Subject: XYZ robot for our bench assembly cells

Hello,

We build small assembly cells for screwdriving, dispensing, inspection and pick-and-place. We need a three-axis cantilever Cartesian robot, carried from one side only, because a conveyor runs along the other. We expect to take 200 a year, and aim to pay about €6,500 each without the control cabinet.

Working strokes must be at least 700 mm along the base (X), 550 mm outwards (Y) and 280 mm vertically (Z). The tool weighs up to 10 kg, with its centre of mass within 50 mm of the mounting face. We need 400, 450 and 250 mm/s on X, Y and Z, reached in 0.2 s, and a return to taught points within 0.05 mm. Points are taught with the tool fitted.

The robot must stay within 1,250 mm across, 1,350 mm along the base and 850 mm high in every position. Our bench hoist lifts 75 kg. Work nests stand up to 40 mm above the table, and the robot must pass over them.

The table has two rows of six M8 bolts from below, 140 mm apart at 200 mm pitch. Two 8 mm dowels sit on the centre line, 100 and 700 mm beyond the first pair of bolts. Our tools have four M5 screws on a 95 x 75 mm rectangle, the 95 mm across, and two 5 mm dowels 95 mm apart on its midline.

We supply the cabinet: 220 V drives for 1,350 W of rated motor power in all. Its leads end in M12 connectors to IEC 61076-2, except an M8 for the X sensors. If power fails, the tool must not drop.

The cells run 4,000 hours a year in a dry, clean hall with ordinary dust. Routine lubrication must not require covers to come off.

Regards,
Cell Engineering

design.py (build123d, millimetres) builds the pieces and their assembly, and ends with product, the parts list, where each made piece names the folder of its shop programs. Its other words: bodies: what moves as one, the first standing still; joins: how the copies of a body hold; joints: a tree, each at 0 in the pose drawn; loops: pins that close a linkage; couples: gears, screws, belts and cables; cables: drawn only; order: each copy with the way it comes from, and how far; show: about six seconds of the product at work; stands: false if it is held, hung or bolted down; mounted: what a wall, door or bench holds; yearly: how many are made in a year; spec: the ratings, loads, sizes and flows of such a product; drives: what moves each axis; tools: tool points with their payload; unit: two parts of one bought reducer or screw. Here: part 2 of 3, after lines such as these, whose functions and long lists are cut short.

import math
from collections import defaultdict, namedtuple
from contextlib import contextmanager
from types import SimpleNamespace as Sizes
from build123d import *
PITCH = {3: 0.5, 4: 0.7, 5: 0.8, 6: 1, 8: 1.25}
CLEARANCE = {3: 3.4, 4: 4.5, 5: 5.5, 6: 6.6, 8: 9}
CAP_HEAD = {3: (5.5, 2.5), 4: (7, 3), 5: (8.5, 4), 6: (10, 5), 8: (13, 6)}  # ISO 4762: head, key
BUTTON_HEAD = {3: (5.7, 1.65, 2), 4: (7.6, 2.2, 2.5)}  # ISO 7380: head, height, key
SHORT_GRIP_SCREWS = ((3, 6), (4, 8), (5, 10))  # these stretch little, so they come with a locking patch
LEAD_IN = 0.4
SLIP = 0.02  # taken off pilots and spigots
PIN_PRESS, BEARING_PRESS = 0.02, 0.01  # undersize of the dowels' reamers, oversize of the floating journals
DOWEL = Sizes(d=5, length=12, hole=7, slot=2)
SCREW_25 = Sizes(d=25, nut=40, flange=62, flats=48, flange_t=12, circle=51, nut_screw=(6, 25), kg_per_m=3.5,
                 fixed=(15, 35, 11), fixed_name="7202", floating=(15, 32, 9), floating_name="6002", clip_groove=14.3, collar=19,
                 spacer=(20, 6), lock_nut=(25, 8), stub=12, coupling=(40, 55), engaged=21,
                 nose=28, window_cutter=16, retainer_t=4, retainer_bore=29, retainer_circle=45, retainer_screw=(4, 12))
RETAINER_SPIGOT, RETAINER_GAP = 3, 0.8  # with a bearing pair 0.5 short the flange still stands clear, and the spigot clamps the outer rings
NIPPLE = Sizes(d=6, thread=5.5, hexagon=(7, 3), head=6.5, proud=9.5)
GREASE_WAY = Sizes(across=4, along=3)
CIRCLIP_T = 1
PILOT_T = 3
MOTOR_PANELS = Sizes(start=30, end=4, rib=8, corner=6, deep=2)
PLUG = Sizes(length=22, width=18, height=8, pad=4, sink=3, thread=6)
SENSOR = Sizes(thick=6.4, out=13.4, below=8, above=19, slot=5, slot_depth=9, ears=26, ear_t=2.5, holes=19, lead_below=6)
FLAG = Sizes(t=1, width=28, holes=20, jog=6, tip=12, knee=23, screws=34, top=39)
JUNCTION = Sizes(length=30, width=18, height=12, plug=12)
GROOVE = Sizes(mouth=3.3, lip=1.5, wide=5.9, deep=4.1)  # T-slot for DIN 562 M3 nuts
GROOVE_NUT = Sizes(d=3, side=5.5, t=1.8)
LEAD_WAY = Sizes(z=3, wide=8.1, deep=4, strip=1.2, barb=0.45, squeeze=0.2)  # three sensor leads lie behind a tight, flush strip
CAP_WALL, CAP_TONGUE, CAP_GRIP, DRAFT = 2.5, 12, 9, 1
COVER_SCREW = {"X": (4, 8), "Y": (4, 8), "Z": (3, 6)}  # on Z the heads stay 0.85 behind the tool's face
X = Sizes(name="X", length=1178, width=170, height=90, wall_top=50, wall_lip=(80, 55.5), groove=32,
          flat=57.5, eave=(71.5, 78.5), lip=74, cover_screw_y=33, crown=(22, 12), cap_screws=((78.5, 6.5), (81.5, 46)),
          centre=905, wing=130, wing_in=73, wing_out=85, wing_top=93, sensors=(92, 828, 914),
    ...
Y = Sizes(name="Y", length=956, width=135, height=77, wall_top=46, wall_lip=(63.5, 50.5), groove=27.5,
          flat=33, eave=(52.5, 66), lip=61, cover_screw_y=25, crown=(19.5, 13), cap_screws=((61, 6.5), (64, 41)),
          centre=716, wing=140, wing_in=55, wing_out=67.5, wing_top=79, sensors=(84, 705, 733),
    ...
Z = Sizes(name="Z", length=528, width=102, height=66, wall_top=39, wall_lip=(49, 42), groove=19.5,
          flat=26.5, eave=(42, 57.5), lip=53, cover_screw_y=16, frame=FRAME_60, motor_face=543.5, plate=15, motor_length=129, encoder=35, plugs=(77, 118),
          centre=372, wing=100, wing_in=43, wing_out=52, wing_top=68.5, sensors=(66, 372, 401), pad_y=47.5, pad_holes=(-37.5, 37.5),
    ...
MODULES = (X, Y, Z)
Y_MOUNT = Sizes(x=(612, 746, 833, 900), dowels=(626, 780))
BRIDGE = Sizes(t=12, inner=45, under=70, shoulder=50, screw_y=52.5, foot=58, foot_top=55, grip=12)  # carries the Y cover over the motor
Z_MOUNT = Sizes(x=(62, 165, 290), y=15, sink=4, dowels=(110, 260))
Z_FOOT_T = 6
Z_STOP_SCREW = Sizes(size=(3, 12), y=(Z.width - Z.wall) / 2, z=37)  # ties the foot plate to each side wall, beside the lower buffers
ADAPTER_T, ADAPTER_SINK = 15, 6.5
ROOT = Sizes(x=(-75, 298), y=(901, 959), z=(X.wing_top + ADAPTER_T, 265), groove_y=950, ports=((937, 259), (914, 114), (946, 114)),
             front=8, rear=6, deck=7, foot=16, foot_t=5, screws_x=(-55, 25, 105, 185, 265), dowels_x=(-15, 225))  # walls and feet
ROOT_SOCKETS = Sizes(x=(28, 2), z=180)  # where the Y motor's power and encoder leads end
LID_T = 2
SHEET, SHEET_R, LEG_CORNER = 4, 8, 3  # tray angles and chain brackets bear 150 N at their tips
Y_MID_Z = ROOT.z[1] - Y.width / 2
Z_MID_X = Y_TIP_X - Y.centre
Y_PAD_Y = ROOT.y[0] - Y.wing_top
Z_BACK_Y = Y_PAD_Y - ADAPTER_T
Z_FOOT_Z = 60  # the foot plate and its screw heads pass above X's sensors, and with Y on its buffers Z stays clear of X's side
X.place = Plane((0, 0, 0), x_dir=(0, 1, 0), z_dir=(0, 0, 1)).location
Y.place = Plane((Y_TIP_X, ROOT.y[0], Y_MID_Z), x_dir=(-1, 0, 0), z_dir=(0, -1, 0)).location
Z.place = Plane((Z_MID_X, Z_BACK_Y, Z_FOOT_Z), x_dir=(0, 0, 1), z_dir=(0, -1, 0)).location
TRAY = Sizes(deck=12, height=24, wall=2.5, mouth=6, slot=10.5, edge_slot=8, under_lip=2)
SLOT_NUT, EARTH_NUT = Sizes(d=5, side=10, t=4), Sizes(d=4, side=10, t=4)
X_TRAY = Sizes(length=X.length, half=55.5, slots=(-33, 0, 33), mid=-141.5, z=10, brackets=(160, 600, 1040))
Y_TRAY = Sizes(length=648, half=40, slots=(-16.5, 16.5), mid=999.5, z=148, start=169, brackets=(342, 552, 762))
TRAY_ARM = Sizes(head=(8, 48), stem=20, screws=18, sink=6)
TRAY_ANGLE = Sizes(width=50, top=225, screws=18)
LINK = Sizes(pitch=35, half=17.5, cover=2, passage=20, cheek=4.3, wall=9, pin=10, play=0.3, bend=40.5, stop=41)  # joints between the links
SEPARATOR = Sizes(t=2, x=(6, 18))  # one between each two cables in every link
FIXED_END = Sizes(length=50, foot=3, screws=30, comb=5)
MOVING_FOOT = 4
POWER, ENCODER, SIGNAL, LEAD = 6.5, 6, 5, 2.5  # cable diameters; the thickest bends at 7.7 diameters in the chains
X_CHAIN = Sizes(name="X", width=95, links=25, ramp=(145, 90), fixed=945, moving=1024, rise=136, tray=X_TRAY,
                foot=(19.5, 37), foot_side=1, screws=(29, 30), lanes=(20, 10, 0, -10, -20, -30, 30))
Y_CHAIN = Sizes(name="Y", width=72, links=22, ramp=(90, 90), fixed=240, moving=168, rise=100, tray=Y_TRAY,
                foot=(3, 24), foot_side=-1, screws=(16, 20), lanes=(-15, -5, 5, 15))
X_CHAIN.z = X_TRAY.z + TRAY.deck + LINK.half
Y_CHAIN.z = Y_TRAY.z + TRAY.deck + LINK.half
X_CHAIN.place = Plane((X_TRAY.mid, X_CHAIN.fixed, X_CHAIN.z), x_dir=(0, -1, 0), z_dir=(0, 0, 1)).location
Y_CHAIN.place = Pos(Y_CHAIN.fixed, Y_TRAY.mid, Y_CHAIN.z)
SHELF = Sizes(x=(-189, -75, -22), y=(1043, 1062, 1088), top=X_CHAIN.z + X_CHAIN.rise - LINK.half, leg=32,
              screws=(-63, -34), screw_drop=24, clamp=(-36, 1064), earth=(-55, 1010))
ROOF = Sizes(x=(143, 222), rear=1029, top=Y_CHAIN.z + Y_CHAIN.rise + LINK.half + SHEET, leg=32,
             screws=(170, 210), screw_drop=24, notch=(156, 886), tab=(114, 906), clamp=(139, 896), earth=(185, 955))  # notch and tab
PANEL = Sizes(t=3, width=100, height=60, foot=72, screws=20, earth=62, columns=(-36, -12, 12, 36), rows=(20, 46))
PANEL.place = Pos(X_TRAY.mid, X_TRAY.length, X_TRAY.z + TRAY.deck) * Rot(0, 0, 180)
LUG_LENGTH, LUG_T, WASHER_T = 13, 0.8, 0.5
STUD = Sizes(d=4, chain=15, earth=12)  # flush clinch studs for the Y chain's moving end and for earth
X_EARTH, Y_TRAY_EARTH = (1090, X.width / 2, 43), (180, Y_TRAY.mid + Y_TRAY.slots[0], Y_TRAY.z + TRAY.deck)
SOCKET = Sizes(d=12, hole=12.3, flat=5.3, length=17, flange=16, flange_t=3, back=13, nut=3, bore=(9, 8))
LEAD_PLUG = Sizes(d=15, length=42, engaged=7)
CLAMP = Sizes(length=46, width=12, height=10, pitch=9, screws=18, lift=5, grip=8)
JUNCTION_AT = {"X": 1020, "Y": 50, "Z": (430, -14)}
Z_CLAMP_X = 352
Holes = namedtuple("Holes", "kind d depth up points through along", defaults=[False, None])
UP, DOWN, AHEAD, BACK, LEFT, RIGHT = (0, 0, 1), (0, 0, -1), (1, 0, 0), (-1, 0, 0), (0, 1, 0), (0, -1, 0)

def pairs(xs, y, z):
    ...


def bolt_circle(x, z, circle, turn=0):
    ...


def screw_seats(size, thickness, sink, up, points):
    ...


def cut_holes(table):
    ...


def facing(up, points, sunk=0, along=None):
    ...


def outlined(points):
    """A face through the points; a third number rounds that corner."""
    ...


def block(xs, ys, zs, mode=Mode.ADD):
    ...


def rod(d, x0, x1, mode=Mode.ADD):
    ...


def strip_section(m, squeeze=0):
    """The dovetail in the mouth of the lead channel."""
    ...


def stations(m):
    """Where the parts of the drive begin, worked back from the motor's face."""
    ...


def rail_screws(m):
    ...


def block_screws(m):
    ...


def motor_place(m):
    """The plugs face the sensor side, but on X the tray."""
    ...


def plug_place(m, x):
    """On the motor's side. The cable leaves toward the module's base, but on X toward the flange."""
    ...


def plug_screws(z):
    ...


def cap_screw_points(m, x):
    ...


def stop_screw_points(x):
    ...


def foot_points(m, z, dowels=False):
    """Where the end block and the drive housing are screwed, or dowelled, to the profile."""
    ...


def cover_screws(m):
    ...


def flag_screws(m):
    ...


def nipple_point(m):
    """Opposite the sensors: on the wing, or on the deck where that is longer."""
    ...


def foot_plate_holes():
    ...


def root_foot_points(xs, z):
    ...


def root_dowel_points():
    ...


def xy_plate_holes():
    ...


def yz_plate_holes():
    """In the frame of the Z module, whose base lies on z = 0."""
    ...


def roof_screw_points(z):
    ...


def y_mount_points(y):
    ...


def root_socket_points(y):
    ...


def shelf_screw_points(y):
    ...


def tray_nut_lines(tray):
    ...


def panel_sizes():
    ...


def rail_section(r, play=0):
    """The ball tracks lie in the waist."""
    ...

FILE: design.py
def make_runner_block(r):
    length, width, height = r.block
    with BuildPart() as part:
        block((-r.steel / 2, r.steel / 2), (-width / 2, width / 2), (r.under, height))
        chamfer(part.edges().filter_by(Axis.X).group_by(Axis.Z)[-1], LEAD_IN)
        block((-length / 2, length / 2), (0.5 - width / 2, width / 2 - 0.5), (r.under, height - 0.7))
        extrude(Plane.YZ * rail_section(r, 0.03), length, both=True, mode=Mode.SUBTRACT)
        cut_holes([Holes("sink", r.block_screw[0], r.thread, UP, runner_threads(r))])
    return part.part


def runner_threads(r):
    return pairs((-r.holes[0] / 2, r.holes[0] / 2), r.holes[1] / 2, r.block[2])


def make_ball_screw(m):
    s, at = m.screw, stations(m)
    steps = [(s.floating[0], at.floating - 2.7), (s.clip_groove, at.floating - CIRCLIP_T - 0.1), (s.floating[0] + BEARING_PRESS, at.floating),
             (s.collar, at.floating + s.floating[2]), (s.d, m.end_block + 1.5),
             (s.fixed[0], at.shoulder), (s.stub, at.coupling - 1), (0, at.coupling + s.engaged)]
    with BuildPart() as part:
        for (d, start), (_, end) in zip(steps, steps[1:]):
            rod(d, start, end)
        ends = part.faces().sort_by(Axis.X)
        chamfer(ends[0].edges() + ends[-1].edges(), 0.5)
    return part.part


def make_ball_nut(m):
    """Origin on the flange's bearing face."""
    s = m.screw
    with BuildPart() as part:
        rod(s.flange, -s.flange_t, 0)
        Box(2 * s.flange, s.flange, s.flats, mode=Mode.INTERSECT)
        rod(s.nut - SLIP, 0, m.nut_length - s.flange_t)
        chamfer(part.faces().sort_by(Axis.X)[-1].edges(), 0.8)
        rod(s.d + 0.1, -s.flange_t, m.nut_length, Mode.SUBTRACT)
        port = point_in(Rot(-m.nut_turn, 0, 0), (0, m.grease[1], m.grease[2] - m.axis))
        cut_holes([Holes("drill", CLEARANCE[s.nut_screw[0]], s.flange_t, AHEAD, bolt_circle(0, 0, s.circle), True),
                   Holes("drill", GREASE_WAY.along, s.flange_t / 2 + 2, AHEAD, [port])])
        with Locations(Plane((-s.flange_t / 2, 0, 0), z_dir=port).location):
            Cylinder(GREASE_WAY.along / 3, Vector(port).length, align=(Align.CENTER, Align.CENTER, Align.MIN), mode=Mode.SUBTRACT)
    return part.part


def make_grease_nipple():
    n, (flats, collar) = NIPPLE, NIPPLE.hexagon
    neck = [(2.4, collar), (2.4, n.proud - 4), (n.head / 2, n.proud - 2.5), (2, n.proud), (0, n.proud)]
    with BuildPart() as part:
        revolve(Plane.XZ * outlined([(0, -n.thread), (n.d / 2, -n.thread), (n.d / 2, collar), *neck]), Axis.Z)
        with BuildSketch():
            RegularPolygon(flats / 2, 6, major_radius=False)
        extrude(amount=collar)
    return part.part


def make_bearing_ring(size, outer):
    """The outer ring is drawn with its balls and seals, which reach into the inner ring's track."""
    bore, outside, width = size
    race = bore / 2 + 0.16 * (outside - bore) + (0.03 if outer else 0)
    seat, edge = (outside / 2, -0.3) if outer else (bore / 2, 0.3)
    with BuildPart() as part:
        track = [(race, width), (race, 0.7 * width), (race - 0.7, width / 2), (race, 0.3 * width), (race, 0)]
        revolve(Plane.XZ * outlined([(seat + edge, 0), (seat, 0.3), (seat, width - 0.3), (seat + edge, width), *track]), Axis.Z)
    return part.part


def make_circlip(s):
    with BuildPart() as part:
        with BuildSketch():
            Circle(s.floating[0] / 2 + 2)
            Circle(s.clip_groove / 2, mode=Mode.SUBTRACT)
            Rectangle(s.floating[0], 1.5, align=(Align.MIN, Align.CENTER), mode=Mode.SUBTRACT)
        extrude(amount=CIRCLIP_T)
    return part.part


def make_lock_nut(s):
    with BuildPart() as part:
        with BuildSketch():
            Circle(s.lock_nut[0] / 2)
            Circle(s.fixed[0] / 2, mode=Mode.SUBTRACT)
            with PolarLocations(s.lock_nut[0] / 2, 4):
                Rectangle(3.5, 3.5, mode=Mode.SUBTRACT)
        extrude(amount=s.lock_nut[1])
    return part.part


def make_coupling(m):
    """Two slit hubs with their clamp screws, and the disc pack between them. x runs from the screw's side."""
    (d, length), hub = m.screw.coupling, m.screw.engaged
    with BuildPart() as part:
        rod(d - 4, 0, length)
        for start, end in ((0, hub), (hub + 2, length - hub - 2), (length - hub, length)):
            rod(d, start, end)
        rod(m.screw.stub, 0, length / 2, Mode.SUBTRACT)
        rod(m.frame.shaft[0], length / 2, length, Mode.SUBTRACT)
        for start in (0, length - hub + 3):
            block((start, start + hub - 3), (0, d), (-0.5, 0.5), Mode.SUBTRACT)
            with Locations((start + hub / 2 - 1.5, 0.36 * d, 0)):
                Cylinder(d / 20, 2)
                with Locations((0, 0, d / 8)):
                    Cylinder(d / 10 + 0.3, d, align=(Align.CENTER, Align.CENTER, Align.MIN), mode=Mode.SUBTRACT)
                    Cylinder(d / 11, d / 10, align=(Align.CENTER, Align.CENTER, Align.MIN))
    return part.part


def make_servo(m):
    """Origin on the flange's face, the body toward +x, the sockets on the -y side."""
    f, body = m.frame, m.motor_length - m.encoder
    half = f.side / 2

    def section(side):
        with BuildSketch() as sketch:
            Rectangle(side, side)
            with PolarLocations(f.circle / 2 + 2, 4, 45):
                Circle(f.notch, mode=Mode.SUBTRACT)
            Rectangle(1.12 * side, 1.12 * side, rotation=45, mode=Mode.INTERSECT)
        return sketch.sketch

    with BuildPart() as part:
        with BuildSketch(Plane.YZ):
            RectangleRounded(f.side, f.side, 4)
        extrude(amount=f.flange)
        extrude(Plane.YZ * section(f.side), body, dir=AHEAD)
        extrude(Plane.YZ.offset(body) * section(f.side - 1.5), m.encoder, dir=AHEAD)
        chamfer(part.faces().sort_by(Axis.X)[-1].edges(), 0.6)
        rod(f.pilot - SLIP, -PILOT_T, 0)
        power, encoder = m.plugs
        if m is Z:
            # Two sunk panels leave a rib, which blends into the flange's end shield.
            p = MOTOR_PANELS
            with BuildSketch(Plane.XZ.offset(half)):
                with Locations(*[(p.start, s * (p.rib + half) / 2) for s in (-1, 1)]):
                    RectangleRounded(body - p.end - p.start, half, p.corner, align=(Align.MIN, Align.CENTER))
            extrude(amount=-p.deep, mode=Mode.SUBTRACT)
        block((power - 12, power + 12), (-half - PLUG.pad, 0), (-8, 8))
        block((encoder - 11, encoder + 11), (-half - PLUG.pad, 0), (-8, 8))
        cut_holes([Holes("drill", CLEARANCE[f.thread], f.flange, BACK, bolt_circle(0, 0, f.circle), True),
                   Holes("sink", 3, PLUG.thread, RIGHT, [point_in(plug_place(m, x), p) for x in m.plugs for p in plug_screws(0)])])
        rod(f.shaft[0] + 0.1, -PILOT_T, body - 2, Mode.SUBTRACT)
        rod(half + 0.6, 11.8, body - 11.8, Mode.SUBTRACT)
    return part.part


def make_servo_rotor(m):
    body = m.motor_length - m.encoder
    with BuildPart() as part:
        rod(m.frame.shaft[0], -m.frame.shaft[1], body - 3)
        chamfer(part.faces().sort_by(Axis.X)[0].edges(), 0.5)
        rod(m.frame.side / 2, 12, body - 12)
    return part.part


def make_motor_plug(latch):
    """Keyed angle plug; it stands on z = 0 and its cable leaves toward -y."""
    p = PLUG
    with BuildPart() as part:
        block((-p.length / 2, p.length / 2), (-p.width / 2, p.width / 2), (0, p.height))
        chamfer(part.faces().sort_by(Axis.Z)[-1].edges(), 1)
        cut_holes(screw_seats(3, p.height, p.sink, UP, plug_screws(p.height)))
        if latch:
            with Locations((0, -6, p.height)):
                Cylinder(1.3, 15, align=(Align.CENTER, Align.CENTER, Align.MIN))
    return part.part


def make_bumper(b):
    d, stud = b.stud
    with BuildPart() as part:
        revolve(Plane.XZ * outlined([(0, -stud), (d / 2, -stud), (d / 2, 0), (b.d / 2, 0), (b.d / 2, b.length, 1.5), (0, b.length)]), Axis.Z)
    return part.part


def make_sensor():
    """Stands on the wall at z = 0, over the groove; the fork opens toward +y."""
    s = SENSOR
    with BuildPart() as part:
        with BuildSketch():
            SlotOverall(s.ears, s.thick)
        extrude(amount=s.ear_t)
        block((-s.thick / 2, s.thick / 2), (-s.below, s.above), (0, s.out))
        block((-s.thick, s.thick), (s.above - s.slot_depth, s.above), ((s.out - s.slot) / 2, (s.out + s.slot) / 2), Mode.SUBTRACT)
        cut_holes([Holes("drill", CLEARANCE[3], s.ear_t, DOWN, [(k * s.holes / 2, 0, 0) for k in (-1, 1)], True)])
    return part.part


def make_lead_strip(m):
    start = m.sensors[0] + 45
    with BuildPart() as part:
        extrude(Plane.YZ.offset(start) * strip_section(m, LEAD_WAY.squeeze), m.sensors[1] + 10 - start, dir=AHEAD)
    return part.part


def make_junction():
    """Three sensor leads enter at -x, and the common cable plugs onto the keyed M8 connector at +x."""
    j = JUNCTION
    with BuildPart() as part:
        with BuildSketch():
            RectangleRounded(j.length, j.width, 2)
        extrude(amount=j.height)
        with Locations((0, 0, j.height / 2)):
            rod(9, j.length / 2, j.length / 2 + j.plug)
        cut_holes(screw_seats(3, j.height, j.height - SENSOR.ear_t, UP, [(k * SENSOR.holes / 2, 0, j.height) for k in (-1, 1)]))
    return part.part


def make_socket(through):
    """Its flange bears on z = 0. Behind that is a second M12 end, or the moulded boot of its lead."""
    s, (bore, deep) = SOCKET, SOCKET.bore
    with BuildPart() as part:
        back = [(0, -s.back), (s.d / 2 if through else POWER / 2 + 1, -s.back), (s.d / 2, -s.flange_t), (s.flange / 2, -s.flange_t)]
        revolve(Plane.XZ * outlined([*back, (s.flange / 2, 0), (s.d / 2, 0), (s.d / 2, s.length), (bore / 2, s.length),
                                     (bore / 2, s.length - deep), (0, s.length - deep)]), Axis.Z)
        block((s.flat, s.d), (-s.d, s.d), (0, s.length), Mode.SUBTRACT)
        block((3.5, 5), (-0.7, 0.7), (s.length - deep, s.length - 1))
        with Locations((0, 0, s.length - 5.5)), PolarLocations(2.5, 4, 45):
            Cylinder(0.5, 5)
    return part.part


def make_lead_plug():
    """Coupling nut, moulded body and boot; the cable leaves along z."""
    # Pins and sockets are left out; the end that the supply comes from has the sockets
    p, r = LEAD_PLUG, LEAD_PLUG.d / 2
    with BuildPart() as part:
        nut = [(0, p.engaged + 1), (SOCKET.d / 2, p.engaged + 1), (SOCKET.d / 2, 0), (r, 0), (r, 12), (r - 0.7, 12)]
        revolve(Plane.XZ * outlined([*nut, (r - 0.7, 30), (POWER / 2 + 1, p.length), (0, p.length)]), Axis.Z)
    return part.part


def make_socket_nut():
    with BuildPart() as part:
        with BuildSketch():
            RegularPolygon(SOCKET.flange / 2, 6, major_radius=False)
            Circle(SOCKET.d / 2, mode=Mode.SUBTRACT)
        extrude(amount=SOCKET.nut)
    return part.part


def make_cable_clamp():
    c = CLAMP
    with BuildPart() as part:
        with BuildSketch():
            RectangleRounded(c.width, c.length, 3)
        extrude(amount=c.height)
        with BuildSketch(Plane.YZ):
            for k, d in enumerate((SIGNAL, POWER, ENCODER)):
                with Locations(((k - 1) * c.pitch, c.lift)):
                    Circle(d / 2)
        extrude(amount=c.width, both=True, mode=Mode.SUBTRACT)
        cut_holes(screw_seats(4, c.height, c.height - c.grip, UP, pairs([0], c.screws, c.height)))
    return part.part


def make_earth_lug():
    with BuildPart() as part:
        with BuildSketch():
            Circle(4)
            Rectangle(10, 4, align=(Align.MIN, Align.CENTER))
            Circle(2.15, mode=Mode.SUBTRACT)
        extrude(amount=LUG_T)
        block((7, LUG_LENGTH), (-2, 2), (0, 4))
    return part.part


def between(sketch, inner, outer, mode=Mode.ADD):
    """Extrudes a side view on both sides, from inner to outer in y."""
    for side in (-1, 1):
        extrude(Plane.XZ.offset(-side * inner) * sketch, outer - inner, dir=(0, side, 0), mode=mode)


def disc(r, x=0):
    with BuildSketch() as sketch:
        with Locations((x, 0)):
            Circle(r)
    return sketch.sketch


def make_chain_link(chain):
    """Its barrel and pins are at the origin, its socket one pitch along x; it bends toward +z."""
    k, half = LINK, chain.width / 2
    barrel, clear, bend = k.half - k.cover - k.play, k.half + k.play, math.radians(k.stop)
    wedge = outlined([(0, 0), (clear * math.sin(bend), clear * math.cos(bend)), (0, clear / math.cos(bend))])
    with BuildPart() as part:
        block((k.play, k.pitch), (-half, half), (-k.half, k.half))
        between(wedge, 0, half, Mode.SUBTRACT)
        between(disc(k.half, k.pitch), half - k.cheek, half)
        between(disc(clear), half - k.cheek - k.play, half, Mode.SUBTRACT)
        between(disc(barrel + k.play, k.pitch), 0, half - k.cheek, Mode.SUBTRACT)
        between(disc(barrel), 0, half - k.cheek - k.play)
        between(disc(k.pin / 2 - 0.1), half - k.wall, half - 1.3)
        between(disc(k.pin / 2, k.pitch), 0, half - 1, Mode.SUBTRACT)
        block((-k.pitch, 2 * k.pitch), (k.wall - half, half - k.wall), (-k.passage / 2, k.passage / 2), Mode.SUBTRACT)
        block((-k.pitch, -1.5), (k.wall - half, half - k.wall), (0, k.half), Mode.SUBTRACT)
        lanes = sorted(chain.lanes)
        for a, b in zip(lanes, lanes[1:]):
            block(SEPARATOR.x, ((a + b - SEPARATOR.t) / 2, (a + b + SEPARATOR.t) / 2), (-k.passage / 2, k.passage / 2))
    return part.part


def make_fixed_end(chain):
    k, e, half = LINK, FIXED_END, chain.width / 2
    with BuildPart() as part:
        between(outlined([(-e.length, -k.half), (0, -k.half), (0, k.half), (-15, k.half), (-e.length, 6)]), half - k.cheek, half)
        between(disc(k.half), half - k.cheek, half)
        between(disc(k.pin / 2), 0, half - 1, Mode.SUBTRACT)
        block((-e.length, -9), (-half, half), (-k.half, e.foot - k.half))
        # Each cable is tied to a tooth of the comb; the ties are left out
        block((-e.length, e.comb - e.length), (-half, half), (-k.half, 6))
        for lane in chain.lanes:
            block((-e.length, e.comb - e.length), (lane - POWER / 2 - 0.2, lane + POWER / 2 + 0.2), (-4, 6), Mode.SUBTRACT)
        cut_holes([Holes("drill", CLEARANCE[5], e.foot, DOWN, pairs([-e.screws], chain.tray.slots[-1], -k.half), True)])
    return part.part


def make_moving_end(chain):
    """A pivoting end bracket: the last link swings on its pins as it would on another link's."""
    k, half, (near, far), side = LINK, chain.width / 2, chain.foot, chain.foot_side
    top = k.half - MOVING_FOOT
    tail = [(0, 5), (near, 5), (near, k.half), (26, k.half), (26, 4), (7, -13)] if side > 0 else [(near, 0), (near, -k.half), (far, -k.half), (far, -top), (14, -3)]
    with BuildPart() as part:
        block((near, far), (k.cheek + k.play - half, half - k.cheek - k.play), (side * top, side * k.half))
        between(outlined(tail), half - k.wall, half - k.cheek - k.play)
        between(disc(k.half - k.cover - k.play), half - k.wall, half - k.cheek - k.play)
        between(disc(k.pin / 2 - 0.1), half - k.wall, half - 1.3)
        cut_holes([Holes("drill", CLEARANCE[4], MOVING_FOOT, (0, 0, side), pairs([chain.screws[0]], chain.screws[1], side * k.half), True)])
    return part.part


def shank(d, length):
    return [(0, -length), (0.38 * d, -length), (d / 2, 0.12 * d - length), (d / 2, 0)]


def make_cap_screw(d, length):
    head, key = CAP_HEAD[d]
    with BuildPart() as part:
        revolve(Plane.XZ * outlined([*shank(d, length), (head / 2, 0), (head / 2, 0.9 * d), (0.45 * head, d), (0, d)]), Axis.Z)
        with BuildSketch(Plane.XY.offset(0.45 * d)):
            RegularPolygon(key / 2, 6, major_radius=False)
        extrude(amount=d, mode=Mode.SUBTRACT)
    return part.part


def make_button_screw(d, length):
    head, height, key = BUTTON_HEAD[d]
    with BuildPart() as part:
        dome = [(head / 2, 0), (head / 2, 0.15 * height), (0.45 * head, 0.4 * height), (0.23 * head, height), (0, height)]
        revolve(Plane.XZ * outlined(shank(d, length) + dome), Axis.Z)
        with BuildSketch(Plane.XY.offset(0.4 * height)):
            RegularPolygon(key / 2, 6, major_radius=False)
        extrude(amount=height, mode=Mode.SUBTRACT)
    return part.part


def make_square_nut(nut):
    with BuildPart() as part:
        with BuildSketch():
            Rectangle(nut.side, nut.side)
            Circle(nut.d / 2, mode=Mode.SUBTRACT)
        extrude(amount=nut.t)
    return part.part


def make_stud(length):
    with BuildPart() as part:
        Cylinder(STUD.d / 2, length, align=(Align.CENTER, Align.CENTER, Align.MIN))
        chamfer(part.edges().sort_by(Axis.Z)[-1], 0.45)
    return part.part


def make_stud_nut():
    with BuildPart() as part:
        with BuildSketch():
            RegularPolygon(3.5, 6, major_radius=False)
        extrude(amount=5)
        section = [(STUD.d / 2, 0), (3.5, 0), (4.1, 0.45), (4.1, 2.75), (3.5, 3.2), (3.3, 3.2), (2.8, 5), (STUD.d / 2, 5)]
        revolve(Plane.XZ * outlined(section), Axis.Z, mode=Mode.INTERSECT)
    return part.part


def make_toothed_washer():
    with BuildPart() as part:
        with BuildSketch():
            Circle(4)
            Circle(2.15, mode=Mode.SUBTRACT)
            with PolarLocations(4, 8):
                Rectangle(1.8, 1.2, mode=Mode.SUBTRACT)
        extrude(amount=WASHER_T)
    return part.part


def make_dowel(pin):
    with BuildPart() as part:
        Cylinder(pin.d / 2, pin.length, align=(Align.CENTER, Align.CENTER, Align.MIN))
        chamfer(part.edges().filter_by(GeomType.CIRCLE), pin.d / 10)
    return part.part


# ---------------------------------------------------------------- how a chain lies
def chain_pose(chain, travel):
    """Pins, headings and hinge angles at that travel: flat on the tray, round the bend, up the ramp, and round to the moving end."""
    end, stroke = travel - abs(chain.moving - chain.fixed), MODULES["XY".index(chain.name)].travel[0]
    ramp = chain.ramp[0] + (chain.ramp[1] - chain.ramp[0]) * (travel / stroke) ** 2
    flat, straight = (chain.links + end / LINK.pitch - 180 / LINK.bend) / 2, 1  # both in links
    for _ in range(150):
        headings = [min(180, max(0, min(ramp, LINK.bend * (k - flat)), LINK.bend * (k - flat - straight))) for k in range(chain.links)]
        pins = [(0, 0)]
        for heading in map(math.radians, headings):
            pins.append((pins[-1][0] + LINK.pitch * math.cos(heading), pins[-1][1] + LINK.pitch * math.sin(heading)))
        flat += 0.35 * (end - pins[-1][0]) / LINK.pitch
        straight += 0.7 * (chain.rise - pins[-1][1]) / LINK.pitch
    return Sizes(pins=pins, headings=headings, turns=[b - a for a, b in zip([0, *headings], headings)])


CHAINS = (X_CHAIN, Y_CHAIN)
for each in CHAINS:
    each.home = chain_pose(each, 0)

# ---------------------------------------------------------------- putting it together
places = defaultdict(list)
bodies = defaultdict(list, frame=[])
joins, benches = [], [[]]
CARRIER = {"X": "frame", "Y": "X slide", "Z": "Y slide"}
WORLD = Location()


def point_in(frame, point):
    return [round(v, 3) for v in (frame * Pos(*point)).position]


def way_in(frame, way):
    return [round(v, 6) for v in (frame * Pos(*way)).position - frame.position]


def copies(piece, body, spots):
    names = [f"{piece}-{len(places[piece]) + k + 1}" for k in range(len(spots))]
    places[piece] += spots
    bodies[body] += names
    return names


def step(names, frame, way, travel):
    benches[-1].append({"put": names, "from": way_in(frame, way), "travel": travel})
    return names


def put(piece, body, frame, spots, way, travel):
    return step(copies(piece, body, [frame * spot for spot in spots]), frame, way, travel)


def screw_name(size, kind="Cap"):
    return f"{kind} screw M{size[0]}x{size[1]}" + " with thread lock" * (size in SHORT_GRIP_SCREWS)


EARTH_SCREW = screw_name((4, 8), "Button")


def screw(size, body, frame, up, points, sunk=0, travel=40, kind="Cap"):
    return put(screw_name(size, kind), body, frame, facing(up, points, sunk), up, travel)


def press(piece, host, body, frame, spots, way):
    joins.extend([name, host, "press"] for name in put(piece, body, frame, spots, way, 20))


def dowel(host, body, frame, up, points, pin=DOWEL):
    press(f"Dowel {pin.d}x{pin.length}", host, body, frame, facing(up, points, pin.length / 2), up)


@contextmanager
def aside(name, frame, way, travel, lowered=0):
    """What is put in here is built on the bench and goes in as one, after it is lowered so far."""
    benches.append([])
    yield
    steps = benches.pop()
    benches[-1].append({"group": name, "steps": steps})
    if lowered:
        benches[-1].append({"put": ["@" + name], "path": [[travel * v for v in way_in(frame, way)], [0, 0, lowered]]})
    else:
        step(["@" + name], frame, way, travel)


def on_groove(piece, body, spots, travel):
    """Slides two nuts along a groove for each spot, and screws the piece to them."""
    ears = [spot * Pos(k * SENSOR.holes / 2, 0, 0) for spot in spots for k in (-1, 1)]
    step(copies("Groove nut", body, [ear * Pos(0, 0, -GROOVE.lip - GROOVE_NUT.t) for ear in ears]), spots[0], BACK, travel)
    step(copies(piece, body, spots), spots[0], UP, 30)
    step(copies(screw_name((3, 6), "Button"), body, [ear * Pos(0, 0, SENSOR.ear_t) for ear in ears]), spots[0], UP, 20)


def build_drive(m):
    """Carriage, ball screw and both bearing blocks."""
    n, s, at, frame = m.name, m.screw, stations(m), m.place
    still, slide, turning = CARRIER[n], f"{n} slide", f"{n} screw"
    size = "Large" if s is SCREW_25 else "Small"

    def on_axis(x):
        return facing(AHEAD, [(x, 0, m.axis)])

    def bearing(number, x):
        spots = [frame * on_axis(x)[0]]
        return step(copies(f"Bearing {number} inner ring", turning, spots) + copies(f"Bearing {number} outer ring", still, spots), frame, BACK, 40)

    put(f"{n} carriage", slide, frame, [Pos(m.centre, 0, 0)], UP, 50)
    step(copies(f"{n} ball nut", slide, [frame * Pos(at.nut, 0, m.axis) * Rot(m.nut_turn, 0, 0)])
         + copies(f"{n} ball screw", turning, [frame * Pos(0, 0, m.axis)]), frame, BACK, 320)
    screw(s.nut_screw, slide, frame, BACK, bolt_circle(at.nut - s.flange_t, m.axis, s.circle, m.nut_turn))
    put("Grease nipple", slide, frame * Pos(m.centre, 0, 0), facing(LEFT, [nipple_point(m)]), LEFT, 20)
    put(f"{size} spacer", turning, frame, on_axis(at.shoulder), AHEAD, 80)
    with aside(f"{n} fixed bearing", frame, AHEAD, 120):
        put(f"{n} drive housing", still, frame, [Pos(at.housing, 0, 0)], UP, 50)
        for x in (at.bearings + s.fixed[2], at.bearings):
            bearing(s.fixed_name, x)
        face = at.nose - RETAINER_GAP - s.retainer_t
        put(f"{size} retainer", still, frame, on_axis(face), BACK, 20)
        screw(s.retainer_screw, still, frame, BACK, bolt_circle(face, m.axis, s.retainer_circle))
        put(m.buffer.name, still, frame, facing(BACK, pairs([at.stop], *m.bumper)), BACK, 20)
    put(f"{size} spacer", turning, frame, on_axis(at.lock_nut - s.spacer[1]), AHEAD, 100)
    put(f"{size} lock nut", turning, frame, on_axis(at.lock_nut), AHEAD, 100)
    inner, _ = bearing(s.floating_name, at.floating)
    joins.append([inner, f"{n} ball screw-1", "press"])
    clip, = put(f"{size} circlip", turning, frame, on_axis(at.floating - CIRCLIP_T - 0.05), BACK, 10)
    joins.append([clip, f"{n} ball screw-1", "snap"])
    with aside(f"{n} floating bearing", frame, BACK, 40):
        put(f"{n} end block", still, frame, [WORLD], UP, 50)
        put(m.buffer.name, still, frame, facing(AHEAD, pairs([m.end_block], *m.bumper)), AHEAD, 20)


def build_module(m):
    """A module up to its test run, with the cover still off."""
    n, r, f, at, frame = m.name, m.rail, m.frame, stations(m), m.place
    still, slide, turning = CARRIER[n], f"{n} slide", f"{n} screw"

    put(f"{n} profile", still, frame, [WORLD], UP, 100)
    put(f"{n} rail", still, frame, [Pos(*p) for p in pairs([0], m.rail_y, m.seat)], UP, 60)
    screw(r.screw, still, frame, UP, pairs(rail_screws(m), m.rail_y, m.seat + r.h), r.sink)
    for x in reversed(m.blocks):
        put(f"{n} runner block", slide, frame, [Pos(*p) for p in pairs([m.centre + x], m.rail_y, m.seat)], BACK, m.centre + 80)
    dowel(f"{n} profile-1", still, frame, UP, foot_points(m, m.seat, dowels=True))
    with aside(f"{n} drive", frame, UP, 90):
        build_drive(m)
    screw(r.block_screw, slide, frame, UP, [(m.centre + x, y, m.seat + r.block[2] + r.grip) for x, y in block_screws(m)])
    screw(m.foot_screw, still, frame, UP, foot_points(m, m.seat + m.foot_grip), travel=70)

    if m is Z:
        put("Z motor plate", still, frame, [Pos(at.housing, 0, 0)], AHEAD, 30)
    motor = motor_place(m)
    with aside(f"{n} motor", frame, AHEAD, 140):
        step(copies(f"{n} servo", still, [motor]) + copies(f"{n} servo rotor", turning, [motor]), frame, AHEAD, 60)
        # The coupling is clamped to the motor on the bench, and to the screw through the housing's window.
        coupling, = put(f"{'Large' if m is X else 'Small'} coupling", turning, frame, [Pos(at.coupling, 0, m.axis)], BACK, 30)
        for piece, x in zip(("Power plug", "Encoder plug"), m.plugs):
            put(piece, still, motor * plug_place(m, x), [WORLD], UP, 20)
            screw((3, 10), still, motor * plug_place(m, x), UP, plug_screws(PLUG.height), PLUG.sink)
    joins.extend([coupling, f"{n} {shaft}-1", "clamp"] for shaft in ("ball screw", "servo rotor"))
    screw(m.motor_screw, still, motor, AHEAD, bolt_circle(f.flange, 0, f.circle), travel=m.motor_length + 30)

    def on_wall(x):
        return frame * Plane((x, -m.width / 2, m.groove), x_dir=AHEAD, z_dir=RIGHT).location

    if m is X:
        on_groove("Sensor junction", still, [on_wall(JUNCTION_AT["X"])], m.length)
        fit_earth(still, frame * facing(LEFT, [X_EARTH], along=AHEAD)[0], EARTH_SCREW)
    on_groove("Limit sensor", still, [on_wall(x) for x in m.sensors], m.length)
    strip, = put(f"{n} lead strip", still, frame, [WORLD], RIGHT, 5)
    joins.append([strip, f"{n} profile-1", "snap"])
    put(m.flag, slide, frame, [Pos(m.centre + m.flag_at, -m.wing_out, m.groove)], UP, 50)
    screw((3, 6), slide, frame * Pos(m.centre, 0, 0), RIGHT, flag_screws(m), -FLAG.t, kind="Button")
    if m is Z:
        put("Z foot plate", still, frame, [WORLD], BACK, 15)
        seats = foot_plate_holes()[0]
        screw((3, 10), still, frame, BACK, seats.points, seats.depth, travel=20)
        screw(Z_STOP_SCREW.size, still, frame, BACK, stop_screw_points(-Z_FOOT_T), travel=20, kind="Button")


def close_module(m):
    """The cover and, on X and Y, the far end. The cap at the motor goes on once the leads are laid."""
    n, still, frame = m.name, CARRIER[m.name], m.place
    if m is Y:
        bridge = frame * Pos(cover_screws(Y)[1], 0, 0)
        put("Y cover bridge", still, bridge, [WORLD], UP, 70)
        screw((4, 20), still, bridge, UP, pairs([0], BRIDGE.screw_y, Y.seat + BRIDGE.grip), travel=60)
    put(f"{n} cover", still, frame, [WORLD], UP, 40)
    screw(COVER_SCREW[n], still, frame, UP, pairs(cover_screws(m), m.cover_screw_y, m.height), kind="Button")
    if m is not Z:
        fit_cap(m, 0, BACK, RIGHT)


def fit_cap(m, x, way, across):
    still = CARRIER[m.name]
    put(f"{m.name} end cap", still, m.place, [Plane((x, 0, 0), x_dir=across, z_dir=way).location], way, 40)
    screw((3, 16), still, m.place, way, cap_screw_points(m, x), -CAP_GRIP)


def tray_nuts(body, points, way, travel):
    put("Slot nut", body, WORLD, [Pos(*p) for p in points], way, travel)


def chain_end(chain, moving):
    """Where the fixed or the moving end bracket lies."""
    x, z = chain.home.pins[-1]
    return chain.place * Pos(round(x, 3), 0, chain.rise) * Rot(0, 180, 0) if moving else chain.place


def fit_moving_end(chain, heel, screw_points):
    """The bracket, leg down, and on it the chain's moving end: screwed on at X, hung on studs under Y's plain top."""
    n, end, body, side = chain.name, chain_end(chain, True), f"{chain.name} slide", chain.foot_side
    out, feet = (0, 0, -side), pairs([chain.screws[0]], chain.screws[1], side * LINK.half)
    host, = put(f"{n} chain bracket", body, WORLD, [Pos(0, *heel) * Rot(0, 180, 0)], LEFT, 20)
    if chain is Y_CHAIN:
        press("Clinch stud", host, body, end, facing(out, feet, SHEET), (0, 0, side))
        press("Earth stud", host, body, WORLD, facing(DOWN, [(*ROOF.earth, ROOF.top)]), UP)
    screw((5, 10), body, WORLD, LEFT, screw_points, -SHEET)
    put(f"{n} chain moving end", body, end, [WORLD], out, 40)
    put("Stud nut" if chain is Y_CHAIN else screw_name((4, 8), "Button"), body, end, facing(out, feet, -MOVING_FOOT), out, 20)

def fit_earth(body, spot, fastener, tails=(0,)):
    """A toothed washer on masked metal, a lug for each wire with its tail at that angle, and the screw or nut."""
    put("Toothed washer", body, spot, [WORLD], UP, 30)
    for k, angle in enumerate(tails):
        put("Earth lug", body, spot, [Pos(0, 0, WASHER_T + k * LUG_T) * Rot(0, 0, angle)], UP, 30)
    put(fastener, body, spot, [Pos(0, 0, WASHER_T + len(tails) * LUG_T)], UP, 30)


def fit_chain(chain):
    n, body = chain.name, CARRIER[chain.name]
    feet = pairs([-FIXED_END.screws], chain.tray.slots[-1], -LINK.half)
    put("Slot nut", body, chain.place, facing(UP, feet, TRAY.wall + SLOT_NUT.t), BACK, 210 if n == "X" else 40)
    put(f"{n} chain fixed end", body, chain.place, [WORLD], UP, 40)
    screw((5, 10), body, chain.place, UP, feet, -FIXED_END.foot)


def fit_links(chain):
    for k, ((x, z), heading) in enumerate(zip(chain.home.pins, chain.home.headings), 1):
        names = copies(f"{chain.name} chain link", f"{chain.name} link {k}", [chain.place * Pos(x, 0, z) * Rot(0, -heading, 0)])
        benches[-1].append({"put": names, "in_place": "opened"})


def fit_clamp(body, spot, stacked=False):
    """A second clamp on top of the first lies the other way round."""
    put("Cable clamp", body, spot, [WORLD], UP, 15)
    if stacked:
        put("Cable clamp", body, spot, [Pos(0, 0, CLAMP.height) * Rot(0, 0, 180)], UP, 15)
    screw((4, 25 if stacked else 12), body, spot, UP, pairs([0], CLAMP.screws, CLAMP.grip + stacked * CLAMP.height), travel=30 if stacked else 15)


def fit_connector_plate():
    panel, sizes = PANEL.place, panel_sizes()
    feet = [(x, y, 0) for x, y, _ in sizes.plate_holes]
    put("Slot nut", "frame", panel, facing(UP, feet[:2], TRAY.wall + SLOT_NUT.t), RIGHT, 60)
    with aside("Connector plate with stud", panel, UP, 30):
        plate, = put("Connector plate", "frame", panel, [WORLD], UP, 30)
        press("Earth stud", plate, "frame", panel, [Pos(*feet[2])], DOWN)
    screw((5, 10), "frame", panel, UP, feet[:2], -PANEL.t)
    fit_earth("frame", panel * Pos(0, PANEL.earth, PANEL.t), "Stud nut", (180, 90))
    holes = [(x, PANEL.t, z) for x, z in sizes.sockets]
    put("Socket", "frame", panel, facing(RIGHT, holes, along=AHEAD), LEFT, 25)
    put("Socket nut", "frame", panel, facing(RIGHT, holes, -PANEL.t), RIGHT, 25)
    put("Lead plug", "frame", panel, facing(LEFT, holes, LEAD_PLUG.engaged - SOCKET.back), LEFT, 15)


def close_root():
    """The Y motor's leads are swung into their slots, and their sockets passed into the root bracket from its open end."""
    holes = root_socket_points(ROOT.y[1])
    for spot in facing(LEFT, holes, ROOT.rear, AHEAD):
        benches[-1].append({"put": copies("Lead socket", "X slide", [spot]), "path": [[0, -SOCKET.length - 2, 0], [-130, 0, 0]]})
    put("Socket nut", "X slide", WORLD, facing(LEFT, holes), LEFT, 25)
    put("Lead plug", "X slide", WORLD, facing(LEFT, holes, ROOT.rear - SOCKET.length + LEAD_PLUG.engaged), LEFT, 15)
    fit_cap(Y, Y.length, AHEAD, LEFT)
    for x, way in ((ROOT.x[0], BACK), (ROOT.x[1], AHEAD)):
        put("Root lid", "X slide", WORLD, [Pos(min(x, x + way[0] * LID_T), ROOT.y[0], ROOT.z[1]) * Plane.YZ.location], way, 20)
        screw((4, 8), "X slide", WORLD, way, [(x, *p) for p in ROOT.ports], -LID_T, kind="Button")


def build_robot():
    build_module(X)
    close_module(X)
    fit_cap(X, X.length, AHEAD, LEFT)
    with aside("X tray with arms", WORLD, BACK, 30):
        put("X tray", "frame", Pos(X_TRAY.mid, 0, X_TRAY.z) * X.place, [WORLD], UP, 30)
        under = [(x, y, X_TRAY.z + TRAY.under_lip) for x in tray_nut_lines(X_TRAY) for y in X_TRAY.brackets]
        tray_nuts("frame", under, RIGHT, X_TRAY.length)
        put("Tray arm", "frame", WORLD, [Pos(-X.width / 2, y, 0) for y in X_TRAY.brackets], DOWN, 20)
        screw((5, 10), "frame", WORLD, DOWN, [(x, y, TRAY_ARM.sink) for x, y, _ in under])
    screw((4, 20), "frame", WORLD, BACK, [(-X.width / 2, y + k * TRAY_ARM.screws, X_TRAY.z / 2) for y in X_TRAY.brackets for k in (-1, 1)],
          -TRAY_ARM.head[0], travel=130)
    fit_chain(X_CHAIN)
    fit_connector_plate()

    dowel("X carriage-1", "X slide", X.place, UP, pairs([X.centre], X.pad_y, X.wing_top))
    put("XY adapter plate", "X slide", WORLD, [WORLD], UP, 30)
    screw((6, 20), "X slide", WORLD, UP, xy_plate_holes()[0].points, ADAPTER_SINK)
    dowel("XY adapter plate-1", "X slide", WORLD, UP, root_dowel_points())
    put("Root bracket", "X slide", WORLD, [WORLD], UP, 30)
    screw((6, 20), "X slide", WORLD, UP, root_foot_points(ROOT.screws_x, ROOT.z[0] + ROOT.foot_t))
    on_groove("Sensor junction", "X slide", [Pos(JUNCTION_AT["Y"], ROOT.groove_y, ROOT.z[1]) * Rot(0, 0, 180)], 270)
    dowel("Root bracket-1", "X slide", Y.place, UP, [(x, 0, 0) for x in Y_MOUNT.dowels])

    with aside("Y and Z", WORLD, RIGHT, 7, lowered=250):
        build_module(Y)
        close_module(Y)
        dowel("Y carriage-1", "Y slide", Y.place, UP, pairs([Y.centre], Y.pad_y, Y.wing_top))
        with aside("Z adapter", WORLD, RIGHT, 7, lowered=250):
            put("YZ adapter plate", "Y slide", Z.place, [WORLD], UP, 30)
            fit_moving_end(Y_CHAIN, (Y_PAD_Y, ROOF.top), [point_in(Z.place, p) for p in roof_screw_points(-ADAPTER_T)])
            fit_clamp("Y slide", Plane((*ROOF.clamp, ROOF.top - SHEET), x_dir=RIGHT, z_dir=DOWN).location)
            fit_earth("Y slide", facing(DOWN, [(*ROOF.earth, ROOF.top)], -SHEET, BACK)[0], "Stud nut")
        screw((6, 20), "Y slide", Z.place, UP, yz_plate_holes()[0].points, ADAPTER_SINK)
        dowel("YZ adapter plate-1", "Y slide", Z.place, UP, [(x, 0, 0) for x in Z_MOUNT.dowels])
        with aside("Z module", Z.place, UP, 30):
            build_module(Z)
            x, y = JUNCTION_AT["Z"]
            junction = Z.place * Plane((x, y, 0), x_dir=BACK, z_dir=DOWN).location
            put("Sensor junction", "Y slide", junction, [WORLD], UP, 20)
            screw((3, 6), "Y slide", junction, UP, [(k * SENSOR.holes / 2, 0, SENSOR.ear_t) for k in (-1, 1)], kind="Button")
            fit_clamp("Y slide", Z.place * Plane((Z_CLAMP_X, 0, 0), x_dir=BACK, z_dir=DOWN).location)
        screw((5, 16), "Y slide", Z.place, UP, pairs(Z_MOUNT.x, Z_MOUNT.y, Z.floor), Z_MOUNT.sink, travel=70)
        close_module(Z)
    screw((8, 25), "X slide", WORLD, LEFT, y_mount_points(ROOT.y[0] + ROOT.front), travel=80)
    close_root()

    fit_moving_end(X_CHAIN, (ROOT.y[1], SHELF.top), shelf_screw_points(ROOT.y[1]))
    fit_clamp("X slide", Pos(*SHELF.clamp, SHELF.top), stacked=True)
    fit_earth("X slide", Pos(*SHELF.earth, SHELF.top), EARTH_SCREW, (90, -60, 0))
    with aside("Y tray with angles", WORLD, LEFT, 30):
        put("Y tray", "X slide", Pos(Y_TRAY.start, Y_TRAY.mid, Y_TRAY.z), [WORLD], UP, 30)
        under = [(x, y, Y_TRAY.z + TRAY.under_lip) for x in Y_TRAY.brackets for y in tray_nut_lines(Y_TRAY)]
        tray_nuts("X slide", under, AHEAD, Y_TRAY.length)
        put("Tray angle", "X slide", WORLD, [Pos(x, ROOT.y[0], Y_TRAY.z - SHEET) for x in Y_TRAY.brackets], DOWN, 20)
        screw((5, 10), "X slide", WORLD, DOWN, under, -TRAY.under_lip - SHEET)
    screw((5, 16), "X slide", WORLD, LEFT, [(x, ROOT.y[0], Y_MID_Z + k * TRAY_ANGLE.screws) for x in Y_TRAY.brackets for k in (-1, 1)], -SHEET)
    fit_chain(Y_CHAIN)
    put("Earth nut", "X slide", WORLD, facing(UP, [Y_TRAY_EARTH], TRAY.wall + EARTH_NUT.t), BACK, 20)
    fit_earth("X slide", Pos(*Y_TRAY_EARTH), EARTH_SCREW, (180,))
    for chain in CHAINS:
        fit_links(chain)


build_robot()


# ---------------------------------------------------------------- cables
def laid(body, corners, d, frame=WORLD):
    """A cable's way on one body: straight runs, with each corner bent to 3.2 diameters."""
    points = [Vector(p) for p in corners]
    ways = [(b - a).normalized() for a, b in zip(points, points[1:])]
    marks = [(points[0], ways[0])]
    for corner, before, after in zip(points[1:], ways, ways[1:]):
        reach = 3.2 * d * math.tan(math.radians(before.get_angle(after)) / 2)
        marks += [(corner - before * reach, before), (corner + after * reach, after)]
    marks.append((points[-1], ways[-1]))
    return [[body, point_in(frame, p), way_in(frame, way)] for p, way in marks]


def through_chain(chain, lane):
    return [[f"{chain.name} link {k}", point_in(spot, (LINK.pitch / 2, lane, 0)), way_in(spot, AHEAD)]
            for k, spot in enumerate(places[f"{chain.name} chain link"], 1)]


def plug_end(k):
    """Where the cable leaves the k-th plug: the X motor's two, the six of the X chain, and the two on the root bracket."""
    return point_in(places["Lead plug"][(3, 1, 0, 2, 4, 5, 6, 7, 8, 9)[k]], (0, 0, LEAD_PLUG.length))


def plug_mouth(m, k):
    return point_in(motor_place(m) * plug_place(m, m.plugs[k]), (0, -PLUG.width / 2, PLUG.height / 2))


def from_base(k, d):
    """From its plug on the connector plate through the k-th lane of the X chain."""
    (x, y, z), lane = plug_end(2 + k), X_TRAY.mid + X_CHAIN.lanes[k]
    run = [(x, y, z), (x, y - 20, z), (lane, y - 105, X_CHAIN.z), (lane, X_CHAIN.fixed + 15, X_CHAIN.z)]
    return laid("frame", run, d) + through_chain(X_CHAIN, X_CHAIN.lanes[k])


def x_lead(k, d):
    """From the X motor out through the slot, behind the carriage's reach, to the connector plate."""
    (x, y, z), (to_x, _, to_z), turn = plug_mouth(X, k), plug_end(k), X.motor_face + 5 + 7.5 * k
    inside = [(x, y - 8, z), (x - 12, y - 28, to_z - 6), (x - 12, turn, to_z - 2)] if k else [(x, turn, z), (x - 30, turn, to_z - 5)]
    return laid("frame", [(x, y, z), *inside, (to_x, turn, to_z), plug_end(k)], d)


def y_lead(k, d):
    """From the Y motor through both slots, and slack through the root bracket's hollow to its socket."""
    (x, y, z), back = plug_mouth(Y, k), ROOT.y[1] - ROOT.rear - SOCKET.back
    to_x, to_z = ROOT_SOCKETS.x[k], ROOT_SOCKETS.z
    return laid("X slide", [(x, y, z), (x, back - 21, z), (to_x, back - 21, to_z), (to_x, back, to_z)], d)


def y_cable(k, d, last):
    """k counts from the inside of the bends; last leads on from the upper clamp on the X chain bracket."""
    x, y = X_TRAY.mid + X_CHAIN.lanes[3 + k], SHELF.clamp[1] + (k - 1) * CLAMP.pitch
    high, low = X_CHAIN.z + X_CHAIN.rise, SHELF.top + CLAMP.height + CLAMP.lift
    run = [(x, X_CHAIN.moving + 2, high), (x, y, high + 3), (SHELF.clamp[0] - 48, y, high + 3), (SHELF.clamp[0] - 14, y, low),
           (SHELF.clamp[0] + 12, y, low), *last]
    return from_base(3 + k, d) + laid("X slide", run, d)


def z_cable(k, d, last):
    """k counts from the inside of the bends; last leads on from the clamp behind Z."""
    spread, lane = (k - 1) * CLAMP.pitch, Y_TRAY.mid + Y_CHAIN.lanes[k]
    x, y, high, low = X_TRAY.mid + X_CHAIN.lanes[k], SHELF.clamp[1] + spread, X_CHAIN.z + X_CHAIN.rise, SHELF.top + CLAMP.lift
    behind_root = [(x, X_CHAIN.moving + 2, high - 1), (x, y, high - 6.5), (SHELF.clamp[0] - 48, y, high - 6.5), (SHELF.clamp[0] - 14, y, low), (45, y, low),
                   (Y_TRAY.start - 30, lane, Y_CHAIN.z), (Y_CHAIN.fixed - 15, lane, Y_CHAIN.z)]
    x, high, low, back = ROOF.clamp[0] - spread, ROOF.top - SHEET - CLAMP.lift, Y_CHAIN.z + Y_CHAIN.rise, Z_BACK_Y + CLAMP.lift
    under_roof = [(Y_CHAIN.moving - 2, lane, low), (x, lane, low), (x, ROOF.clamp[1] + 58, low), (x, ROOF.clamp[1] + 18, high),
                  (x, ROOF.clamp[1] - 42, high), (x, ROOF.clamp[1] - 42, high + 38), (Z_MID_X - spread, back, Z_FOOT_Z + Z_CLAMP_X - 17), *last]
    return from_base(k, d) + laid("X slide", behind_root, d) + through_chain(Y_CHAIN, Y_CHAIN.lanes[k]) + laid("Y slide", under_roof, d)


def earth_wires():
    """From the connector plate to X's profile and to the X chain bracket, and from that to the Y tray and the Y chain bracket."""
    def tail(k):
        return [point_in(places["Earth lug"][k], (LUG_LENGTH + out, 0, 2)) for out in (0, 10)]

    profile, plate_a, plate_b, roof, shelf_a, shelf_b, shelf_c, tray = map(tail, range(8))
    x, low, high = X_TRAY.mid + X_CHAIN.lanes[-1], plate_b[0][2], X_CHAIN.z + X_CHAIN.rise
    up_x = (laid("frame", [*plate_b, (x, X_CHAIN.fixed + 110, low), (x, X_CHAIN.fixed + 70, X_CHAIN.z), (x, X_CHAIN.fixed + 15, X_CHAIN.z)], LEAD)
            + through_chain(X_CHAIN, X_CHAIN.lanes[-1])
            + laid("X slide", [(x, X_CHAIN.moving + 2, high), (x, X_CHAIN.moving + 22, high + 4), (SHELF.earth[0] - 35, X_CHAIN.moving + 22, high + 4),
                               (SHELF.earth[0], X_CHAIN.moving + 22, high - 8), *shelf_a[::-1]], LEAD))
    y, low, high, x = Y_TRAY.mid + Y_CHAIN.lanes[-1], shelf_c[0][2], Y_CHAIN.z + Y_CHAIN.rise, ROOF.x[0] + 7
    up_y = (laid("X slide", [*shelf_c, (Y_TRAY.start - 25, y, low), (Y_CHAIN.fixed - 60, y, Y_CHAIN.z), (Y_CHAIN.fixed - 15, y, Y_CHAIN.z)], LEAD)
            + through_chain(Y_CHAIN, Y_CHAIN.lanes[-1])
            + laid("Y slide", [(Y_CHAIN.moving - 2, y, high), (x, y, high - 3), (x, y - 20, high - 8), (x, ROOF.earth[1], high - 8), *roof[::-1]], LEAD))
    to_profile = [plate_a[0], (profile[0][0] - 10, plate_a[0][1], plate_a[0][2]), (profile[0][0], plate_a[0][1], profile[0][2]), profile[0]]
    return [laid("frame", to_profile, LEAD), up_x, laid("X slide", [*shelf_b, (0, tray[0][1], tray[0][2]), tray[0]], LEAD), up_y]


def junction_point(m, point):
    return point_in(places["Sensor junction"]["XYZ".index(m.name)], point)


def sensor_lead(m, k):
    """From the sensor into the channel in the module's side, along it, and out to the junction."""
    wall, x, z = -m.width / 2, m.sensors[k] + SENSOR.thick / 2, LEAD_WAY.z + LEAD_WAY.wide * (k + 0.5) / 3
    sunk, beside, start = wall + (LEAD_WAY.deep + LEAD_WAY.strip) / 2, wall - 2.5, m.groove - SENSOR.lead_below
    leave = {"X": 958, "Y": 782 + 4 * k, "Z": 442}[m.name]
    run = [(x, beside, start), (x + 6, beside, start), (x + 20, beside, z), (x + 32, sunk, z), (leave, sunk, z), (leave + 10, beside, z)]
    if m is Z:
        run += [(leave + 16 + 4 * k, beside, z), (leave + 26 + 4 * k, beside, -4)]
    lead_in, side = {"X": 16, "Y": 14, "Z": 23 + 4 * k}[m.name], 4 * (k - 1)
    ends = [junction_point(m, (-JUNCTION.length / 2 - back, side, JUNCTION.height / 2)) for back in (lead_in, 0)]
    return laid(CARRIER[m.name], [point_in(m.place, p) for p in run] + ends, LEAD)


def all_cables():
    back, runs = Z_BACK_Y + CLAMP.lift, []
    for k, d in enumerate((POWER, ENCODER)):
        runs += [(d, x_lead(k, d)), (d, y_lead(k, d))]
        x, y, z = end = plug_end(8 + k)
        runs.append((d, y_cable(1 - k, d, [(x, SHELF.clamp[1] - k * CLAMP.pitch, z - 3), end])))
        x, y, z = mouth = plug_mouth(Z, k)
        runs.append((d, z_cable(k + 1, d, [(Z_MID_X - k * CLAMP.pitch, back, z - 45), (x, back, z), mouth])))
    plug = (JUNCTION.length / 2 + JUNCTION.plug, 0, JUNCTION.height / 2)
    x, y, z = mouth = junction_point(Y, plug)
    runs.append((SIGNAL, y_cable(2, SIGNAL, [(x - 22, SHELF.clamp[1] + CLAMP.pitch, ROOT_SOCKETS.z), (x - 22, y + 40, z - 35), (x - 22, y + 32, z), (x - 22, y, z), mouth])))
    x, y, z = mouth = junction_point(Z, plug)
    runs.append((SIGNAL, z_cable(0, SIGNAL, [(Z_MID_X + CLAMP.pitch, back, z - 38), (x, y, z - 10), mouth])))
    return [*({"d": d, "finish": "black rubber", "through": run} for d, run in runs),
            *({"d": LEAD, "finish": "grey plastic", "through": sensor_lead(m, k)} for m in MODULES for k in range(3)),
            *({"d": LEAD, "finish": "green plastic", "through": run} for run in earth_wires())]


# ---------------------------------------------------------------- joints and show
def all_joints():
    joints = []
    for m in MODULES:
        n, out, middle = m.name, way_in(m.place, BACK), point_in(m.place, (m.centre, 0, m.axis))
        joints += [{"name": n, "type": "slide", "on": CARRIER[n], "moves": f"{n} slide", "at": middle, "axis": out, "range": [-m.travel[1], m.travel[0]]},
                   {"name": f"{n} screw", "type": "hinge", "on": CARRIER[n], "moves": f"{n} screw", "axis": out,
                    "at": point_in(m.place, (stations(m).bearings + m.screw.fixed[2], 0, m.axis))}]
    # Each link swings between its two stops. A chain rolls along with its carriage, as chain_pose lays it for every travel.
    for c in CHAINS:
        for k, ((x, z), turn) in enumerate(zip(c.home.pins, c.home.turns)):
            joints.append({"name": f"{c.name} chain {k + 1}", "type": "hinge", "on": f"{c.name} link {k}" if k else CARRIER[c.name],
                           "moves": f"{c.name} link {k + 1}", "at": point_in(c.place, (x, 0, z)), "axis": way_in(c.place, RIGHT),
                           "range": [round(-turn, 3), round(LINK.stop - turn, 3)], "limp": True})
    return joints


def way_gone(t):
    """The share of a move's way after the share t of its time: speeding up, at a steady speed, slowing down."""
    if t > 0.5:
        return 1 - way_gone(1 - t)
    return (t ** 2 / (2 * RAMP) if t < RAMP else t - RAMP / 2) / (1 - RAMP)


def traverse(start, end, seconds):
    """X and Y run together from rest to rest, and each chain rolls along link by link."""
    count, moves = round(30 * seconds), []
    for k in range(1, count + 1):
        move = {c.name: round(a + (b - a) * way_gone(k / count), 2) for c, a, b in zip(CHAINS, start, end)}
        for c in CHAINS:
            turns = zip(chain_pose(c, move[c.name]).turns, c.home.turns)
            move |= {f"{c.name} chain {i}": round(now - home, 3) for i, (now, home) in enumerate(turns, 1)}
        moves.append({"move": move, "seconds": round(seconds / count, 4), "steady": True})
    return moves


def plunge(depth, seconds):
    return [{"move": {"Z": depth}, "seconds": seconds}, {"move": {"Z": 0}, "seconds": seconds}]


RAMP = 0.15  # the share of a move's time spent in speeding up, and again in slowing down
HOME, PICK, PLACE = (0, 0), (340, Y.travel[0]), (X.travel[0], 260)

# ---------------------------------------------------------------- list of pieces
ANODISED, GREY_PAINT, GREY_PLASTIC, CHAIN_BLACK = "#85878a anodised aluminium", "#85878a paint", "#8b8d90 plastic", "#2c2d2f plastic"
CAP_SCREWS = ((3, 10), (3, 16), (4, 12), (4, 20), (4, 25), (5, 10), (5, 16), (5, 20), (5, 30), (6, 20), (6, 25), (8, 25))
BUTTON_SCREWS = ((3, 6), (3, 12), (4, 8))


def thread(d, start, way, length, male=False, pitch=None):
    return {"male": male, "d": d, "pitch": pitch or PITCH[d], "from": list(start), "to": [s + w * length for s, w in zip(start, way)]}
